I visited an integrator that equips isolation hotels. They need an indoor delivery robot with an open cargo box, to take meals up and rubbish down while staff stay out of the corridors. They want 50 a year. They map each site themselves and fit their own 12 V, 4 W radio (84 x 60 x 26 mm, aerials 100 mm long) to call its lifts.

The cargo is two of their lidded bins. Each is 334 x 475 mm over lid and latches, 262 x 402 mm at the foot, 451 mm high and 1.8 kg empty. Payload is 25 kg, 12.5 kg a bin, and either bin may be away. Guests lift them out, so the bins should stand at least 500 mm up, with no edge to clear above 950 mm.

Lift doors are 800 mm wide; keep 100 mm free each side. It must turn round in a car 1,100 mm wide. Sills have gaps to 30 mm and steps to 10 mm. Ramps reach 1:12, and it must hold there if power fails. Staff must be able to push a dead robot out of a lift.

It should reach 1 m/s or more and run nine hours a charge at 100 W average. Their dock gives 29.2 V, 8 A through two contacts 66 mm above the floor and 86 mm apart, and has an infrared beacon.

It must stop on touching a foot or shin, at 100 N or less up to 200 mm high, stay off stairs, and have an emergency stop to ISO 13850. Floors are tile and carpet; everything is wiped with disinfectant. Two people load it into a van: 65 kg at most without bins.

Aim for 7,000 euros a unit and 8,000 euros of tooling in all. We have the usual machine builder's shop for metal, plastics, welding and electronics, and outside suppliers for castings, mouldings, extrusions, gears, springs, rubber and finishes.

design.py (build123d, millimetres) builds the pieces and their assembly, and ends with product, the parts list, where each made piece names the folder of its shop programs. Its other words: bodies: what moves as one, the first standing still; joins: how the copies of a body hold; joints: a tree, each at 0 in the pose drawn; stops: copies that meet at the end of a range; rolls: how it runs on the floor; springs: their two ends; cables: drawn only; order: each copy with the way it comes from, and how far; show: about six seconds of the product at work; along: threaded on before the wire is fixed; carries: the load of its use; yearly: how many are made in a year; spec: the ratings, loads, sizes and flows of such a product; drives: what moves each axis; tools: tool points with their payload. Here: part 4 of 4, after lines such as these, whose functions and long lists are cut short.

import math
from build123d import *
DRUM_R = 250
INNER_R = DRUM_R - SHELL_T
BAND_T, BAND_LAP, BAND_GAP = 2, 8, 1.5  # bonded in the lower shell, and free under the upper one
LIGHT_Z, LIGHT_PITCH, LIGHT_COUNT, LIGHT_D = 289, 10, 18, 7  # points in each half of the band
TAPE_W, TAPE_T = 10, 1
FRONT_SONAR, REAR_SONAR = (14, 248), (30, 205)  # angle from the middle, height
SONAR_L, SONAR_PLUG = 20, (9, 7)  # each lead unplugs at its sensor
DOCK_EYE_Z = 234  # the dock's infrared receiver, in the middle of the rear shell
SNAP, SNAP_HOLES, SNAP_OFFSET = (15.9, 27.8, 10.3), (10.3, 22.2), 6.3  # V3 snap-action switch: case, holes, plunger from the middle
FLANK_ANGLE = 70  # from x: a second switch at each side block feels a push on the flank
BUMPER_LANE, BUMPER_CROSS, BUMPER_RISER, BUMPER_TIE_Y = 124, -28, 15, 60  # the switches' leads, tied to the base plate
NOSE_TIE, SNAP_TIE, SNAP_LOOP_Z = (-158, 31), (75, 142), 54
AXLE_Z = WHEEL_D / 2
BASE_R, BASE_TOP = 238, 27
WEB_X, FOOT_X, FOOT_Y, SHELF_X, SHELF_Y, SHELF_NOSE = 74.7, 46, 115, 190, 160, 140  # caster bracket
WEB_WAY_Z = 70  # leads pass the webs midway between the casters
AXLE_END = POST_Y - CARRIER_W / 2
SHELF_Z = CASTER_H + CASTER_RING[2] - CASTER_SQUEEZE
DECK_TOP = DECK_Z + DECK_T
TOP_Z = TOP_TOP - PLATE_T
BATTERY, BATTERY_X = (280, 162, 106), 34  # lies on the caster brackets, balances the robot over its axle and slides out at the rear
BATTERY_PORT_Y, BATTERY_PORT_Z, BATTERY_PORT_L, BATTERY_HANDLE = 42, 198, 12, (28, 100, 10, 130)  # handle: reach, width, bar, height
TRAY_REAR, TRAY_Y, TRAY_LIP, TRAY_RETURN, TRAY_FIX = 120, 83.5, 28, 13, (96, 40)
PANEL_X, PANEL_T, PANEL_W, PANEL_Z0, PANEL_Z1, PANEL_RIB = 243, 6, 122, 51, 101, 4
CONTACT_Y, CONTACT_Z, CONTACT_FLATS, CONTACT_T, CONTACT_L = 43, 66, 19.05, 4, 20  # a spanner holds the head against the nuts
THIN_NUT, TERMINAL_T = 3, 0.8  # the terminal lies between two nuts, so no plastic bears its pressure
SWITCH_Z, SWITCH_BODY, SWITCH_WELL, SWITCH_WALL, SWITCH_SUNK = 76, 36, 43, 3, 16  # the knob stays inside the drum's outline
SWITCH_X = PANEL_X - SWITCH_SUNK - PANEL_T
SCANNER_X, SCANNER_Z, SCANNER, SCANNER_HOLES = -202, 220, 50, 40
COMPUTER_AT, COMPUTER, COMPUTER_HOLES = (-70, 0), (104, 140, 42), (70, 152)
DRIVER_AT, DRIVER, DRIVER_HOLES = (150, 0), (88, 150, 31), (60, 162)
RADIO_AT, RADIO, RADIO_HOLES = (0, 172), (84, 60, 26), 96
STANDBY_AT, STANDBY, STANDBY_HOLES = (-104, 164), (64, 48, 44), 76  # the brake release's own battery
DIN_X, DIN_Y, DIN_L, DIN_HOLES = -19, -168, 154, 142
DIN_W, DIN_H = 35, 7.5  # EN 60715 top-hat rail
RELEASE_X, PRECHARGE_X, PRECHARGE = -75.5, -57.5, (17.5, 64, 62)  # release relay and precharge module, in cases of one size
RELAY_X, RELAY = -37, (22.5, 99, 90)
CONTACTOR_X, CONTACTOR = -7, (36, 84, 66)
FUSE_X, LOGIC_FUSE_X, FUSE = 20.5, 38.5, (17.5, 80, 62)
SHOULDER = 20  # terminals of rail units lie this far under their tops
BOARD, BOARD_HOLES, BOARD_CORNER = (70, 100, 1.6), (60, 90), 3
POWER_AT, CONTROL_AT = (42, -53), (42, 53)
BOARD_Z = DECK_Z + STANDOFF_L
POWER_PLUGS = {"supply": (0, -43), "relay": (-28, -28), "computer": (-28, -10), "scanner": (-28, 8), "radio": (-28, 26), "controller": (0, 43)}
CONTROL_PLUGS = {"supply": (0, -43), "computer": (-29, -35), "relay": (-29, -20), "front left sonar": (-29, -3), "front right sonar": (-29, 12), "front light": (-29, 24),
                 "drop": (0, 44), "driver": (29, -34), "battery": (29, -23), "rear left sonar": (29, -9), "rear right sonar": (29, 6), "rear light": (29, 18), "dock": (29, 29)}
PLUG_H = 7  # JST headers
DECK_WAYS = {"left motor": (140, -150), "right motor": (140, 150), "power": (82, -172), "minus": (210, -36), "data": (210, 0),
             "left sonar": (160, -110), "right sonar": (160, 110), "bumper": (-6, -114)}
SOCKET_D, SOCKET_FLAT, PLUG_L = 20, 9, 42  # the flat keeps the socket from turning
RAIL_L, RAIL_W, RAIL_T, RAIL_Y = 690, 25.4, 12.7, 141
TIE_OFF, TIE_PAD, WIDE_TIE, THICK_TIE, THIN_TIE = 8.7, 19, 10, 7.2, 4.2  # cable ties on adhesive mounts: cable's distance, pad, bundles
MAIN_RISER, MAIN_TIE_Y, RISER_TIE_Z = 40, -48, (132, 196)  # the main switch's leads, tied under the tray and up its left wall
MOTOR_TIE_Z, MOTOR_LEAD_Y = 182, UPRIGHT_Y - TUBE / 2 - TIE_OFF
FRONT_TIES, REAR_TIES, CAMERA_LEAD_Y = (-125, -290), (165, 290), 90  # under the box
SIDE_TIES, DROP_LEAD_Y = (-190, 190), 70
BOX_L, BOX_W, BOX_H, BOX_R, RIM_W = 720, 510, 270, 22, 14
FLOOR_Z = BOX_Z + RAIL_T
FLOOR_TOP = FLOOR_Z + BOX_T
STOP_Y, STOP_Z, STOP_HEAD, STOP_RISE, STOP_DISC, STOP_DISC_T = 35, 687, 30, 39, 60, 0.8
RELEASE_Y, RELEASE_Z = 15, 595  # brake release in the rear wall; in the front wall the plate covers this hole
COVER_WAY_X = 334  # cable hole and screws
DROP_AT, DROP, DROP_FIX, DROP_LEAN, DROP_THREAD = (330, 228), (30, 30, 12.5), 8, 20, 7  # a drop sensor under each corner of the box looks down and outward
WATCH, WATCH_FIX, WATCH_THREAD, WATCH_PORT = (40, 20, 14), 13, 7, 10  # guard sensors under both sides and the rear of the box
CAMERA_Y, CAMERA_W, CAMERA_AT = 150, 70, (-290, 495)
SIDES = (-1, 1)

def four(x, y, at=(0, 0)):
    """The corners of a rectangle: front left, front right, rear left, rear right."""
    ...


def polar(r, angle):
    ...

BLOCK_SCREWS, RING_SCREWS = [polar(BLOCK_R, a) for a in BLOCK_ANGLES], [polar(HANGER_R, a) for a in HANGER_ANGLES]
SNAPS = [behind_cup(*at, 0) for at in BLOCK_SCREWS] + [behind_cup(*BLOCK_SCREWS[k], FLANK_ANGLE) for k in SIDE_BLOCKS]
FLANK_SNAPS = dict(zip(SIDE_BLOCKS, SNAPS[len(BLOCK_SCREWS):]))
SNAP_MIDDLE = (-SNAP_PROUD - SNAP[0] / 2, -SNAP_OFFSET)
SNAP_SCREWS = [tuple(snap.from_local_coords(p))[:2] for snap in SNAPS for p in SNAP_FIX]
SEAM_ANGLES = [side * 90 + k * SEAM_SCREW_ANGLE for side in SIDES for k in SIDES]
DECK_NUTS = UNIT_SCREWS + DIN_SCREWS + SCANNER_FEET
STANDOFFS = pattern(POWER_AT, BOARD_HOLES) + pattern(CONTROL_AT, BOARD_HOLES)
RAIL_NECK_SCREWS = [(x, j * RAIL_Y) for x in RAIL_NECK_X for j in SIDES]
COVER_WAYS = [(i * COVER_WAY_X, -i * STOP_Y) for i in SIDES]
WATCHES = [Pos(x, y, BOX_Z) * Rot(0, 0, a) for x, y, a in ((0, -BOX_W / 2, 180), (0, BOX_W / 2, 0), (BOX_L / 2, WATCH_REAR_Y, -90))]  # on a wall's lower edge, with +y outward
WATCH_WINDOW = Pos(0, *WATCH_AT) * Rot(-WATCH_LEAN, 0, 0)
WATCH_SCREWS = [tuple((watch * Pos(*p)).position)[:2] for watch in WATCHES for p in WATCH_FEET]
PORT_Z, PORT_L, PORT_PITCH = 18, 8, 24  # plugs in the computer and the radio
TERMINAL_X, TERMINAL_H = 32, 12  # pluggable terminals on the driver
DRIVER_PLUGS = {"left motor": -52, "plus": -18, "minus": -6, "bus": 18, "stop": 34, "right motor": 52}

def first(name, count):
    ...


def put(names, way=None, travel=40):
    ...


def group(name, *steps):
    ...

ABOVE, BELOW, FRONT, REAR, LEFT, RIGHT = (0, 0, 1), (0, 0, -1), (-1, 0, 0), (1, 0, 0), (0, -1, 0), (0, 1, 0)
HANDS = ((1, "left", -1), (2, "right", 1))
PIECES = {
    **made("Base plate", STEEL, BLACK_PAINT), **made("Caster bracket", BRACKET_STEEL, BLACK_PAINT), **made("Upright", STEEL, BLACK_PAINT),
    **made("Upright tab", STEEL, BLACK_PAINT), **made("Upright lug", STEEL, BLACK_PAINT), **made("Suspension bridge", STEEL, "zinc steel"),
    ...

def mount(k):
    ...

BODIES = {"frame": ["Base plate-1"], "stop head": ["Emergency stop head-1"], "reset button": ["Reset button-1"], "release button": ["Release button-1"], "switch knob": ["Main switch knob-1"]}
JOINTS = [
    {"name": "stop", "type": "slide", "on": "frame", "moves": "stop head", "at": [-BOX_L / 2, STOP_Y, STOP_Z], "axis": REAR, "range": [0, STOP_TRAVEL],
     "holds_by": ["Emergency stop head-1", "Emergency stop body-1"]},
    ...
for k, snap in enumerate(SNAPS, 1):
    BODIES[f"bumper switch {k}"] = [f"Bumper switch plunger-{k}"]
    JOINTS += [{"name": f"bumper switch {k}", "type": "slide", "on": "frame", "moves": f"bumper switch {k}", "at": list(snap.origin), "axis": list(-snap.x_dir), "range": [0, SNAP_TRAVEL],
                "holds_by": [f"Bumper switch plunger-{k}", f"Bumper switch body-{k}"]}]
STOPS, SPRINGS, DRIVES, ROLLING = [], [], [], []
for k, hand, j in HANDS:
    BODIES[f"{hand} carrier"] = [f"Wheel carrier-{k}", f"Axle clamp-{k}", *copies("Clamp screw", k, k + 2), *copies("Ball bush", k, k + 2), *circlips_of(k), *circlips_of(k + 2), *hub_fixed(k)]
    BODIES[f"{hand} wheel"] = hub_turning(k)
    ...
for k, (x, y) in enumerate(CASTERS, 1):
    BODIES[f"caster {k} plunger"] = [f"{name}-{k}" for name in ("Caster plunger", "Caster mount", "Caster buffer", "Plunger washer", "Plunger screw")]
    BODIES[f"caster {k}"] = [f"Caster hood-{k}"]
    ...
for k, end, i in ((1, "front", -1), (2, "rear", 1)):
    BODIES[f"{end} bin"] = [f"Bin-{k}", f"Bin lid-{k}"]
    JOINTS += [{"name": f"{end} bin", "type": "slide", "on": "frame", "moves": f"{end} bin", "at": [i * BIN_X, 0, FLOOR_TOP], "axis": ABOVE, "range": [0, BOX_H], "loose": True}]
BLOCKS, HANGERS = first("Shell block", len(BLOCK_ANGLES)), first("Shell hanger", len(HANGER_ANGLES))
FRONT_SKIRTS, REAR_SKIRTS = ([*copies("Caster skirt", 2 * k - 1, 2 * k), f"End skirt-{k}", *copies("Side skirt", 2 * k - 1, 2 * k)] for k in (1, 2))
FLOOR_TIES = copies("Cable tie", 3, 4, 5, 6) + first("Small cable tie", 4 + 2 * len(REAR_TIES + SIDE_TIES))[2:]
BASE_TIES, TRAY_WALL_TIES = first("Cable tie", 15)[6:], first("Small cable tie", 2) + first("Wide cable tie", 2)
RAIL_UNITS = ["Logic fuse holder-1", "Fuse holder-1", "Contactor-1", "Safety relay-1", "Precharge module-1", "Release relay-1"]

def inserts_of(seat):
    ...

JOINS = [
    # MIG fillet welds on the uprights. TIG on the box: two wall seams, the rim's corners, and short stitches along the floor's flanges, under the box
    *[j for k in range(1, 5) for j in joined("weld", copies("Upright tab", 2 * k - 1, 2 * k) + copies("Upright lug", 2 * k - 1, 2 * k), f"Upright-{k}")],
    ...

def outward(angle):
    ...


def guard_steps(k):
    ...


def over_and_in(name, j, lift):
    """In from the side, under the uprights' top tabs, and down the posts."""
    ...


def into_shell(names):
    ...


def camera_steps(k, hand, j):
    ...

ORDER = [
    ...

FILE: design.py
    group("scanner", put("Scanner bracket-1"), put("Scanner-1", ABOVE), put(first("Scanner screw", 2), BELOW)),
    *[group(f"{hand} seam block", put(f"Seam block-{k}"), *[put(name, outward(a)) for name, a in zip(inserts_of(f"Seam block-{k}"), SEAM_ANGLES[2 * k - 2:])]) for k, hand, j in HANDS],
    group("stop circuit", put("DIN rail-1"), *[put(name, FRONT, 160) for name in RAIL_UNITS]),
    group("deck", put("Deck-1"), put(first("Deck nut", len(DECK_NUTS)), BELOW), put(first("Standoff", len(STANDOFFS)), BELOW), put(first("Deck cable bush", len(DECK_WAYS)), ABOVE),
          put(["Power board-1", "Controller board-1"], ABOVE), put(first("Board screw", len(STANDOFFS)), ABOVE), put(["Computer-1", "Motor driver-1", "Radio-1", "Standby battery-1"], ABOVE, 60),
          put("@stop circuit", ABOVE, 60), put("@scanner", ABOVE, 100), put(first("Unit screw", len(DECK_NUTS)), ABOVE, 130)),
    group("top plate", put("Top plate-1"), put(first("Dowel", 2), ABOVE), put("Neck socket-1", BELOW), put("Neck socket nut-1", ABOVE)),
    *[group(f"{name.lower()} with insert", put(name), put(inserts_of(name), BELOW), put(mount(k), BELOW), put(f"Mount spacer-{k}", BELOW)) for k, name in enumerate(BLOCKS, 1)],
    *[group(f"{name.lower()} with insert", put(name), put(inserts_of(name), BELOW)) for name in HANGERS],
    group("front band", put("Front band-1"), {"put": ["LED tape-1"], "in_place": "wound"}, *[put(f"Ultrasonic sensor-{k}", outward(180 + j * FRONT_SONAR[0])) for k, hand, j in HANDS]),
    group("rear band", put("Rear band-1"), {"put": ["LED tape-2"], "in_place": "wound"}),
    group("front shell", put("Front shell-1"), *into_shell(BLOCKS[:3]), put(FRONT_SKIRTS, BELOW), put("@front band", ABOVE, 80),
          put("@left seam block", RIGHT), put("@right seam block", LEFT), *[put(f"Seam screw-{k}", outward(SEAM_ANGLES[k - 1])) for k in (1, 4)]),
    group("rear shell", put("Rear shell-1"), *into_shell(BLOCKS[3:]), put(REAR_SKIRTS, BELOW), put("Shell rib-1", ABOVE), put("@rear band", ABOVE), put("Dock receiver-1", REAR),
          *[put(f"Ultrasonic sensor-{k + 2}", outward(j * REAR_SONAR[0])) for k, hand, j in HANDS]),
    group("front upper shell", put("Upper shell-1"), *into_shell(HANGERS[:3]), put("Seam strip-1", RIGHT)),
    group("rear upper shell", put("Upper shell-2"), *into_shell(HANGERS[3:]), put("Seam strip-2", LEFT)),
    group("neck", put("Neck-1"), *[{"put": [f"Neck nut-{k}"], "path": [[0, 0, -10], [0, -y / 4, 0], [0, 0, 30]]} for k, (x, y) in enumerate(RAIL_NECK_SCREWS, 1)], put("Neck grommet-1", ABOVE)),
    *[camera_steps(*hand) for hand in HANDS], *[guard_steps(k) for k in (1, 2, 3)],
    group("box", put("Box floor-1"), put(first("Bin guide", 4), ABOVE), put("Box wall-1", LEFT, 480), put("Box wall-2", RIGHT, 480), put(first("Rim corner", 4), ABOVE),
          put(first("Floor nut", 4), BELOW), put(first("Floor cable bush", 2), ABOVE, 280), put(FLOOR_TIES, BELOW), put(first("Drop sensor", 4), BELOW), put(first("Drop sensor screw", 8), ABOVE, 280),
          put("@left camera", BELOW), put("@right camera", BELOW), put(first("Rail screw", 4), ABOVE, 280),
          put("Stop disc-1", FRONT), put(["Emergency stop body-1", "Emergency stop head-1"], FRONT), put("Emergency stop nut-1", REAR), put("Emergency stop contacts-1", REAR),
          put(["Reset body-1", "Reset button-1"], REAR, 50), put("Reset nut-1", FRONT, 50), put(["Release body-1", "Release button-1"], REAR, 50), put("Release nut-1", FRONT, 50),
          put("Button cover-1", REAR, 80), put("Button cover-2", FRONT, 80),
          put(first("Cover screw", 4), ABOVE, 280), put("Front plate-1", FRONT),
          *[put(f"@guard {k}", BELOW) for k in (1, 2, 3)], put(first("Guard bracket screw", len(WATCH_SCREWS)), ABOVE, 280),
          *[put(f"Corner guard-{k}", (x, y, 0)) for k, (x, y) in enumerate(four(1, 1), 1)]),
    put("Base plate-1"), put(first("Bump stop", 2), ABOVE), put(BASE_TIES, ABOVE), *[put([f"Bumper switch body-{k}", f"Bumper switch plunger-{k}"], ABOVE) for k in range(1, len(SNAPS) + 1)],
    put(first("Bumper switch screw", len(SNAP_SCREWS)), ABOVE), put("@rear panel", ABOVE, 100), put(first("Panel screw", 4), BELOW),
    put("@front caster frame", ABOVE, 160), put("@rear caster frame", ABOVE, 160), put(first("Foot screw", 6), BELOW), put(first("Foot nut", 6), ABOVE, 430),
    put("Cable tie-1", RIGHT), put("Cable tie-2", LEFT), {"put": ["@tray"], "path": [[0, 0, 12], [380, 0, 0]]}, put(first("Tray screw", 4), ABOVE, 430), put(first("Tray nut", 4), BELOW, 9),
    put(TRAY_WALL_TIES, LEFT, 160), put("Wide cable tie-3", BELOW),
    # The posts' screws are tightened last, with the carriers on them, so that each pair stands parallel
    put(first("Guide post", 4), ABOVE, 430), put(first("Post foot screw", 4), BELOW), *[over_and_in(f"@{hand} drive", j, 120) for k, hand, j in HANDS],
    put(first("Suspension spring", 4), ABOVE, 80), *[over_and_in(f"@{hand} bridge", j, 60) for k, hand, j in HANDS],
    put(first("Post head screw", 4), ABOVE, 320), put(first("Bridge screw", 4), ABOVE, 320),
    put("@deck", ABOVE, 240), put(first("Deck screw", 4), ABOVE, 210), put("@top plate", ABOVE), put(first("Top plate screw", 4), ABOVE),
    put(first("Neck spacer", 4), ABOVE), put("@neck", ABOVE), put(first("Neck bolt", 4), ABOVE, 120),
    put("@front shell", FRONT, 280), put("@rear shell", REAR, 280), put(first("Shell screw", len(BLOCKS)), BELOW),

    *[put(f"Seam screw-{k}", outward(SEAM_ANGLES[k - 1])) for k in (2, 3)],
    put("@front upper shell", FRONT, 280), put("@rear upper shell", REAR, 280), put("Top ring-1", ABOVE, 150), put(first("Ring screw", len(HANGERS)), ABOVE),
    {"put": ["Neck collar-1"], "in_place": "wound"},  # a strip off the roll, laid round the neck
    put("Neck plug-1", ABOVE, 100),  # on the box's leads, whose slack lets it be plugged with the box held above the neck
    put("@box", ABOVE, 100), put(first("Box screw", 4), ABOVE, 280),
    put("Battery-1", REAR, 380), put("@hatch", REAR, 90), put(first("Hatch screw", 2), REAR, 80),
    put(["Bin-1", "Bin lid-1"], ABOVE, 280), put(["Bin-2", "Bin lid-2"], ABOVE, 470),
]


def cable(d, colour, *corners, start="frame"):
    """A cable along straight runs between corners, bent at four diameters where the runs are long enough; it begins on the body start."""
    points = [Vector(p) for p in corners]
    ways = [(b - a).normalized() for a, b in zip(points, points[1:])]
    share = [0, *[math.tan(math.radians(a.get_angle(b)) / 2) for a, b in zip(ways, ways[1:])], 0]
    room = [((b - a).length - 0.5) / max(share[k] + share[k + 1], 0.01) for k, (a, b) in enumerate(zip(points, points[1:]))]
    through = [(start, points[0], ways[0])]
    for k in range(1, len(ways)):
        back = min(4 * d, room[k - 1], room[k]) * share[k]
        through += [(start if k == 1 else "frame", points[k] - ways[k - 1] * back, ways[k - 1]), ("frame", points[k] + ways[k] * back, ways[k])]
    through.append(("frame", points[-1], ways[-1]))
    return {"d": d, "finish": f"{colour} rubber", "through": [[body, [round(v, 2) for v in p], [round(v, 4) for v in way]] for body, p, way in through]}


def level(z, *places):
    return [(p[0], p[1], z) for p in places]


def over(z, a, *rest):
    """Up from a, level at the height z past the places between, and down to the last."""
    return [a, *level(z, a, *rest), rest[-1]]


def shifted(p, x=0, y=0, z=0):
    return p[0] + x, p[1] + y, p[2] + z


def on_rail(x, size, end, across=0):
    """A terminal on the inner (1) or outer (-1) shoulder of a rail unit."""
    return x + across, DIN_Y + end * (size[1] / 2 - 8), DECK_TOP + DIN_H + size[2] - SHOULDER


def computer_port(i, j, out=0):
    return COMPUTER_AT[0] + i * (COMPUTER[0] / 2 + PORT_L + out), j * PORT_PITCH, DECK_TOP + PORT_Z


def radio_port(i, out=0):
    return i * PORT_PITCH, RADIO_AT[1] - RADIO[1] / 2 - PORT_L - out, DECK_TOP + PORT_Z


def scanner_port(j, out=0):
    return SCANNER_X + 15, j * (SCANNER / 2 + out), SCANNER_Z + 15


def battery_port(y, out=0):
    return BATTERY_X + BATTERY[0] / 2 + BATTERY_PORT_L + out, y, BATTERY_PORT_Z


def snap_port(snap, side, out=0):
    """Where a lead leaves a switch, or that far out from there; side 1 is the plunger's."""
    port = snap.from_local_coords((SNAP_MIDDLE[0] + side * PAIR, -SNAP_END - out))
    return port.X, port.Y, ON_BASE


def snap_loop(snap, side, back):
    """Out of a switch, up, and that far back over it."""
    turn = snap_port(snap, side, 9)
    return [snap_port(snap, side), turn, *level(SNAP_LOOP_Z, turn, snap_port(snap, side, -back))]


def snap_lead(k, lane):
    """From a side block through its tie to the foot of the caster brackets; lane 1 comes from the flank switch and lies inside the bend, -1 from the other and outside."""
    i, j = (math.copysign(1, v) for v in BLOCK_SCREWS[k])
    x, port = i * (SNAP_TIE[0] - lane * PAIR), snap_port(FLANK_SNAPS[k], -1)
    from_flank = [port, snap_port(FLANK_SNAPS[k], -1, abs(port[0] - x) / math.sin(math.radians(FLANK_ANGLE)))]
    from_other = [*snap_loop(SNAPS[k], 1, 33), (x, j * (SNAP_TIE[1] + 11), ON_BASE)]
    return [*(from_flank if lane == 1 else from_other), (x, j * (BUMPER_LANE + lane * PAIR), ON_BASE)]


def main_lead(j, lane):
    """From a stud of the main switch straight forward between the casters, through the web, under the tray and up its wall to the deck."""
    x, y = MAIN_RISER - j * MAIN_PAIR, -TRAY_Y - TIE_OFF
    return [STUDS[(j + 1) // 2], shifted(STUDS[(j + 1) // 2], -25), *level(WEB_WAY_Z, (WEB_X + 25, j * MAIN_PAIR), (x, j * MAIN_PAIR)), *level(SHELF_Z - TIE_OFF, (x, MAIN_TIE_Y + 12), (x, y)),
            *level(222, (x, y), (x, lane[1]), lane)]


def guard_lead(k, side, z=None):
    """From a plug of a guard sensor up to the height z, under the floor."""
    window = Plane(WATCHES[k] * WATCH_WINDOW)
    port = window.from_local_coords((side * WATCH_PORT, -WATCH[1] / 2, -WATCH[2] / 2))
    return [tuple(port), tuple(port + window.y_dir * ((z or UNDER_FLOOR) - port.Z) / window.y_dir.Z)]


def round_the_rail(j):
    """From behind a carrier rail's end to the rear drop sensor."""
    return (RAIL_END, j * 170), (DROP_AT[0], j * 195), (DROP_AT[0], j * DROP_PORT[1])


def standby_port(i):
    return STANDBY_AT[0] + i * PORT_PITCH / 2, STANDBY_AT[1], DECK_TOP + STANDBY[2] + PORT_L


def in_drum(angle, r, z):
    return (*polar(r, angle), z)


PLUG_Z = BOARD_Z + BOARD[2] + PLUG_H
POWER = {name: (POWER_AT[0] + x, POWER_AT[1] + y, PLUG_Z) for name, (x, y) in POWER_PLUGS.items()}
CONTROL = {name: (CONTROL_AT[0] + x, CONTROL_AT[1] + y, PLUG_Z) for name, (x, y) in CONTROL_PLUGS.items()}
DRIVE = {name: (DRIVER_AT[0] + TERMINAL_X, y, DECK_TOP + DRIVER[2] + TERMINAL_H) for name, y in DRIVER_PLUGS.items()}
LANES = [(DECK_WAYS["power"][0], DECK_WAYS["power"][1] + k * 4.7) for k in (1, 0, -1)]
STUDS = [(SWITCH_X - 38, 9 * j, SWITCH_Z) for j in SIDES]
LUGS = [(PANEL_X - PANEL_T - THIN_NUT - 2.8, j * CONTACT_Y, CONTACT_Z + 19) for j in SIDES]
SOCKET_END, PLUG_END, UNDER_FLOOR = TOP_Z - 14, TOP_Z + PLUG_L, FLOOR_Z - TIE_OFF
SONAR_TAIL, DROP_PORT, RAIL_END = SONAR_L + SONAR_PLUG[1], [v - DROP[0] / 2 for v in DROP_AT], RAIL_L / 2 + 5
PLUS_Y, MINUS_Y, CHARGE_Y = -BATTERY_PORT_Y - 6, -BATTERY_PORT_Y + 6, [BATTERY_PORT_Y + 6 * j for j in SIDES]
ON_BASE, SNAP_END, PAIR, MAIN_PAIR = BASE_TOP + TIE_OFF, SNAP[1] / 2 + SNAP_OFFSET, 1.5, 2.4  # two leads in one tie lie so far from its middle
NOSE_SNAP_X, REAR_IN, REAR_OUT = SNAPS[1].origin.X - SNAP_MIDDLE[0], guard_lead(2, 1, UNDER_FLOOR + 4), guard_lead(2, -1, UNDER_FLOOR - 1)

# Rails
#   25.6 V, 30 A   battery, fuse, main switch; the charging contacts feed the pack's own one-way port, 29.2 V 8 A, and are dead off the dock
#   25.6 V, 30 A   motors and brakes: through the contactor to the servo driver; 8 A rated and 25 A peak in each winding, 27 A peak from the battery
#                  the precharge module fills the driver's capacitors through 47 ohm before the contactor closes
#   25.6 V, 3 A    logic: from the contactor's live side through the logic fuse to the power board, whose inlet alone is a JST VH
#   12 V, 3 A      power board, first converter, on the only JST XA: computer, whose USB ports feed the cameras
#   12 V, 3 A      power board, second converter: safety relay, coils, radio, standby battery's charger, scanner, controller, and through that the LED tapes and the small sensors
#   3.3 V, 2 A     controller board: microcontroller, watchdog, gyro, CAN, RS485 and the dock receiver
#   24 V, 1 A      standby battery: the two brake coils, for half an hour, also with the main switch off, a fuse blown or the pack flat
# Loads
#   hub motors, with brakes, Hall sensors and encoders   one hybrid cable each to the servo driver, which is on the controller's CAN bus and has an output for each brake
#   brake coils                                          from each motor's plug through the release relay, which changes both poles over from the driver to the standby battery
#   brake release button                                 through the neck plug to that relay's coil, in series with the contactor's second NC contact:
#                                                        the wheels are free only while it is held and the drives are off
#   stop button, 2 NC, and reset button                  through the neck plug to the safety relay; the controller's watchdog relay lies in both stop channels
#   bumper, nine NC switches in series                   in the safety relay's supply: a touch or a broken lead takes the torque off and closes the brakes at once, until it is reset
#   safety relay                                         tells the driver to stop at once; after 1 s it takes the torque off and drops the contactor, and the brakes close
#                                                        it resets only if the contactor's mirror contact has closed, and reports to the controller
#   scanner and radio                                    Ethernet to the computer
#   depth cameras                                        a USB lead and a port each, through the neck plug
#   ultrasonic, drop and guard sensors                   the controller's RS485 bus; the drop sensors watch the floor, the guard sensors the space beside and behind
#                                                        box and bins, and the robot turns or backs only while that is clear
#   battery, dock receiver, LED tapes                    the controller's CAN bus (charge, and current on the dock), two inputs and a low-side switch
CABLES = [
    cable(4.5, "red", battery_port(PLUS_Y), battery_port(PLUS_Y, 22), *level(190, (208, -100), (150, LANES[0][1]), LANES[0]), *over(335, LANES[0], on_rail(FUSE_X, FUSE, 1))[1:]),
    cable(4.5, "red", *main_lead(1, LANES[2]), *over(335, LANES[2], on_rail(FUSE_X, FUSE, -1))[1:]),
    cable(4.5, "red", *main_lead(-1, LANES[1]), *over(350, LANES[1], on_rail(CONTACTOR_X, CONTACTOR, -1, 12))[1:]),
    cable(4.5, "red", *over(345, on_rail(CONTACTOR_X, CONTACTOR, 1, 8), DRIVE["plus"])),
    cable(4.5, "black", battery_port(MINUS_Y), *level(BATTERY_PORT_Z, DECK_WAYS["minus"]), *over(320, DECK_WAYS["minus"], DRIVE["minus"])[1:]),
    cable(4.5, "red", *over(324, on_rail(CONTACTOR_X, CONTACTOR, -1, 4), (CONTACTOR_X + 26, DIN_Y - 50), on_rail(LOGIC_FUSE_X, FUSE, -1))),
    cable(2.5, "red", *over(314, on_rail(LOGIC_FUSE_X, FUSE, 1), shifted(POWER["supply"], -2))),
    cable(2.5, "black", *over(312, shifted(DRIVE["minus"], -4.5), shifted(POWER["supply"], 2))),
    *[cable(2.5, "red", *over(358, on_rail(PRECHARGE_X, PRECHARGE, end, 4), on_rail(CONTACTOR_X, CONTACTOR, end, across))) for end, across in ((-1, -3), (1, -10))],
    cable(3.5, "red", LUGS[1], *level(112, LUGS[1], (208, CHARGE_Y[1])), battery_port(CHARGE_Y[1], 22), battery_port(CHARGE_Y[1])),
    cable(3.5, "black", LUGS[0], *level(112, LUGS[0], (208, CHARGE_Y[0])), battery_port(CHARGE_Y[0], 22), battery_port(CHARGE_Y[0])),
    *[cable(7, "black", (0, j * AXLE_END, AXLE_Z), (0, j * MOTOR_LEAD_Y, AXLE_Z), (-45, j * MOTOR_LEAD_Y, 125),
            *level(MOTOR_TIE_Z, (-20, j * MOTOR_LEAD_Y), (DECK_WAYS[f"{hand} motor"][0], j * MOTOR_LEAD_Y)), (*DECK_WAYS[f"{hand} motor"], 200),
            *over(335, DECK_WAYS[f"{hand} motor"], DRIVE[f"{hand} motor"])[1:], start=f"{hand} carrier") for k, hand, j in HANDS],
    cable(3, "grey", *over(345, POWER["relay"], on_rail(RELAY_X, RELAY, 1, 8))),
    cable(4, "grey", *over(372, on_rail(RELAY_X, RELAY, -1, 5), on_rail(CONTACTOR_X, CONTACTOR, 1))),
    cable(3, "grey", *over(366, on_rail(RELAY_X, RELAY, -1, -5), on_rail(PRECHARGE_X, PRECHARGE, 1, -4))),
    cable(4, "grey", *over(380, on_rail(RELAY_X, RELAY, 1, 3), DRIVE["stop"])),
    cable(4, "grey", *over(368, on_rail(RELAY_X, RELAY, 1, -2.5), CONTROL["relay"])),
    cable(4, "yellow", *over(392, on_rail(RELAY_X, RELAY, 1, -8), (2, -4.5, SOCKET_END))),
    cable(2.5, "yellow", *snap_lead(3, -1), *level(ON_BASE, (BUMPER_RISER, PAIR - BUMPER_LANE), (BUMPER_RISER, -TRAY_Y - TIE_OFF)), *level(226, (BUMPER_RISER, -TRAY_Y - TIE_OFF), DECK_WAYS["bumper"]),
          *over(386, DECK_WAYS["bumper"], on_rail(RELAY_X, RELAY, -1))[1:]),
    *[cable(2.5, "yellow", *snap_loop(SNAPS[k], -1, 25), snap_port(flank, 1, 13), snap_port(flank, 1)) for k, flank in FLANK_SNAPS.items()],
    *[cable(2.5, "yellow", *snap_lead(rear, 1), *snap_lead(front, 1)[::-1]) for rear, front in ((3, 2), (4, 0))],
    *[cable(2.5, "yellow", *snap_lead(k, -1), *level(ON_BASE, (BUMPER_CROSS, j * (BUMPER_LANE - PAIR)), (BUMPER_CROSS, j * 40)), *level(WEB_WAY_Z, (BUMPER_CROSS, j * PAIR), (-WEB_X - 25, j * PAIR)),
            *level(ON_BASE, (NOSE_TIE[0] + 18, NOSE_TIE[1] + j * PAIR), (NOSE_SNAP_X - j * PAIR, NOSE_TIE[1] + j * PAIR), (NOSE_SNAP_X - j * PAIR, SNAP_END))) for k, j in ((2, -1), (0, 1))],
    *[cable(2.5, "black", *over(z, shifted(DRIVE[f"{hand} motor"], 5.2), on_rail(RELEASE_X, PRECHARGE, j, 5 * j))) for (k, hand, j), z in zip(HANDS, (398, 404))],
    cable(2.5, "grey", *over(378, on_rail(RELEASE_X, PRECHARGE, -1, 5), shifted(on_rail(CONTACTOR_X, CONTACTOR, -1, -12), y=-4))),
    cable(2.5, "grey", *over(374, on_rail(RELEASE_X, PRECHARGE, 1), (0.5, 0, SOCKET_END))),
    cable(2.5, "red", *over(416, on_rail(RELEASE_X, PRECHARGE, 1, -5), standby_port(-1))),
    cable(2.5, "black", *over(362, shifted(POWER["radio"], -3), standby_port(1))),
    cable(3, "black", *over(298, POWER["computer"], computer_port(1, -1, 12)), computer_port(1, -1)),
    cable(3, "black", *over(306, POWER["scanner"], scanner_port(-1, 15)), scanner_port(-1)),
    cable(3, "black", *over(340, POWER["radio"], radio_port(1, 14)), radio_port(1)),
    cable(3, "grey", *over(290, POWER["controller"], CONTROL["supply"])),
    cable(3, "grey", *over(296, CONTROL["computer"], computer_port(1, 0, 12)), computer_port(1, 0)),
    cable(3, "grey", *over(306, CONTROL["driver"], DRIVE["bus"])),
    cable(3, "grey", battery_port(0), *level(BATTERY_PORT_Z, (DECK_WAYS["data"][0] - 3, 0)), *over(330, (DECK_WAYS["data"][0] - 3, 0), CONTROL["battery"])[1:]),
    cable(2.5, "grey", (DRUM_R - SONAR_TAIL, 0, DOCK_EYE_Z), *level(DOCK_EYE_Z, (DECK_WAYS["data"][0] + 2, 0)), *over(340, (DECK_WAYS["data"][0] + 2, 0), CONTROL["dock"])[1:]),
    cable(4, "blue", computer_port(1, 1), *over(304, computer_port(1, 1, 14), radio_port(-1, 16)), radio_port(-1)),
    cable(4, "blue", scanner_port(1), *over(298, scanner_port(1, 16), computer_port(-1, 1, 18)), computer_port(-1, 1)),
    *[cable(4, "black", computer_port(-1, port), *over(z, computer_port(-1, port, 20), (-4, y, SOCKET_END))) for port, y, z in ((-1, -2.2, 378), (0, 2.2, 385))],
    cable(3.5, "black", *over(392, CONTROL["drop"], (2, 4.5, SOCKET_END))),
    *[cable(2.5, "grey", *over(318 + 3 * j, CONTROL[f"front {hand} sonar"], (COMPUTER_AT[0], j * 45), in_drum(180 - j * FRONT_SONAR[0], INNER_R - 42, FRONT_SONAR[1])),
            in_drum(180 - j * FRONT_SONAR[0], INNER_R - SONAR_TAIL, FRONT_SONAR[1])) for k, hand, j in HANDS],
    *[cable(2.5, "grey", in_drum(j * REAR_SONAR[0], DRUM_R - SONAR_TAIL, REAR_SONAR[1]), in_drum(j * REAR_SONAR[0], DRUM_R - 42, REAR_SONAR[1]), (*DECK_WAYS[f"{hand} sonar"], REAR_SONAR[1]),
            *over(324, DECK_WAYS[f"{hand} sonar"], CONTROL[f"rear {hand} sonar"])[1:]) for k, hand, j in HANDS],
    *[cable(2.5, "black", *over(z, CONTROL[plug], in_drum(angle, INNER_R - 25, LIGHT_Z)), in_drum(angle, INNER_R - BAND_T - TAPE_T, LIGHT_Z))
      for plug, angle, z in (("front light", 150, 328), ("rear light", 20, 352))],
    *[cable(3, "yellow", *over(502, (7.5, 2 * j, PLUG_END), (110, STOP_Y + 2 * j, UNDER_FLOOR)), *level(UNDER_FLOOR, (COVER_WAYS[0][0], STOP_Y + 2 * j)), (COVER_WAYS[0][0], STOP_Y + 2 * j, 610),
            (-322, STOP_Y + 5 * j, 640), (-322, STOP_Y + 5 * j, STOP_Z - 19)) for j in SIDES],
    cable(3.5, "grey", *over(502, (-1, 0, PLUG_END), (-100, -STOP_Y - 1.8, UNDER_FLOOR)), (COVER_WAY_X + 1.5, -STOP_Y - 1.8, UNDER_FLOOR), (COVER_WAY_X + 1.5, -STOP_Y - 1.8, 610),
          (326, -STOP_Y, 640), (326, -STOP_Y, STOP_Z - 7)),
    *[cable(1.8, "grey", *over(494, (-7, j, PLUG_END), (-112, y, UNDER_FLOOR)), (COVER_WAY_X - 1, y, UNDER_FLOOR), (COVER_WAY_X - 1, y, 574 - j),
            *[(326, 5.5 * j - RELEASE_Y, z) for z in (578 - j, RELEASE_Z - 1.4)]) for j, y in zip(SIDES, (0.9 - STOP_Y, 2.7 - STOP_Y))],
    *[cable(4, "black", *over(520, (2.5, 7 * j, PLUG_END), (70, j * CAMERA_LEAD_Y, UNDER_FLOOR)), (-190, j * CAMERA_LEAD_Y, UNDER_FLOOR),
            *level(530, (-265, j * CAMERA_LEAD_Y), (-265, j * (CAMERA_Y - CAMERA_W / 2)))) for j in SIDES],
    cable(3, "black", *over(510, (-5, -5, PLUG_END), (-70, -DROP_LEAD_Y, UNDER_FLOOR)), *level(UNDER_FLOOR, (RAIL_END, -DROP_LEAD_Y), *round_the_rail(-1))),
    cable(3, "black", *over(510, (-5, 5, PLUG_END), (-70, DROP_LEAD_Y, UNDER_FLOOR)), (REAR_TIES[1] + 12, DROP_LEAD_Y, UNDER_FLOOR), (REAR_IN[1][0], DROP_LEAD_Y, REAR_IN[1][2]), *REAR_IN[::-1]),
    cable(3, "black", *REAR_OUT, (REAR_OUT[1][0], DROP_LEAD_Y + 10, REAR_OUT[1][2]), *level(UNDER_FLOOR, (RAIL_END, DROP_LEAD_Y + 40), *round_the_rail(1))),
    *[cable(3, "black", *guard_lead(k - 1, i * j), *level(UNDER_FLOOR, *[(i * x, j * DROP_AT[1]) for x in (60, DROP_PORT[0])])) for k, hand, j in HANDS for i in SIDES],
]

SWIVELS = [f"caster {k} swivel" for k in range(1, 5)]

product = {
    "name": "Hotel delivery robot with cargo box",
    "yearly": 50,
    "pieces": PIECES,
    "bodies": BODIES,
    "joins": JOINS,
    "joints": JOINTS,
    "stops": STOPS,
    "springs": SPRINGS,
    "drives": DRIVES,
    "rolls": {"along": FRONT, "wheels": ROLLING},
    "tools": [{"on": "Box floor-1", "at": [0, 0, FLOOR_TOP], "payload_kg": 25}],
    "carries": [{"on": ["Box floor-1"], "newtons": 250}],
    "cables": CABLES,
    "order": ORDER,
    "show": [
        {"light": True, "seconds": 0.3},
        {"move": {"roll": 600}, "seconds": 2},
        {"move": {"front bin": BOX_H}, "seconds": 0.8},
        {"move": {"front bin": 0}, "seconds": 0.8},
        {"move": {"roll": 520, **dict.fromkeys(SWIVELS, 180)}, "seconds": 0.7},
        {"move": {"roll": 0}, "seconds": 1.7},
    ],
    "spec": {"grams": 50000, "volts": 25.6, "watts": 100, "run_hours": 9},
}
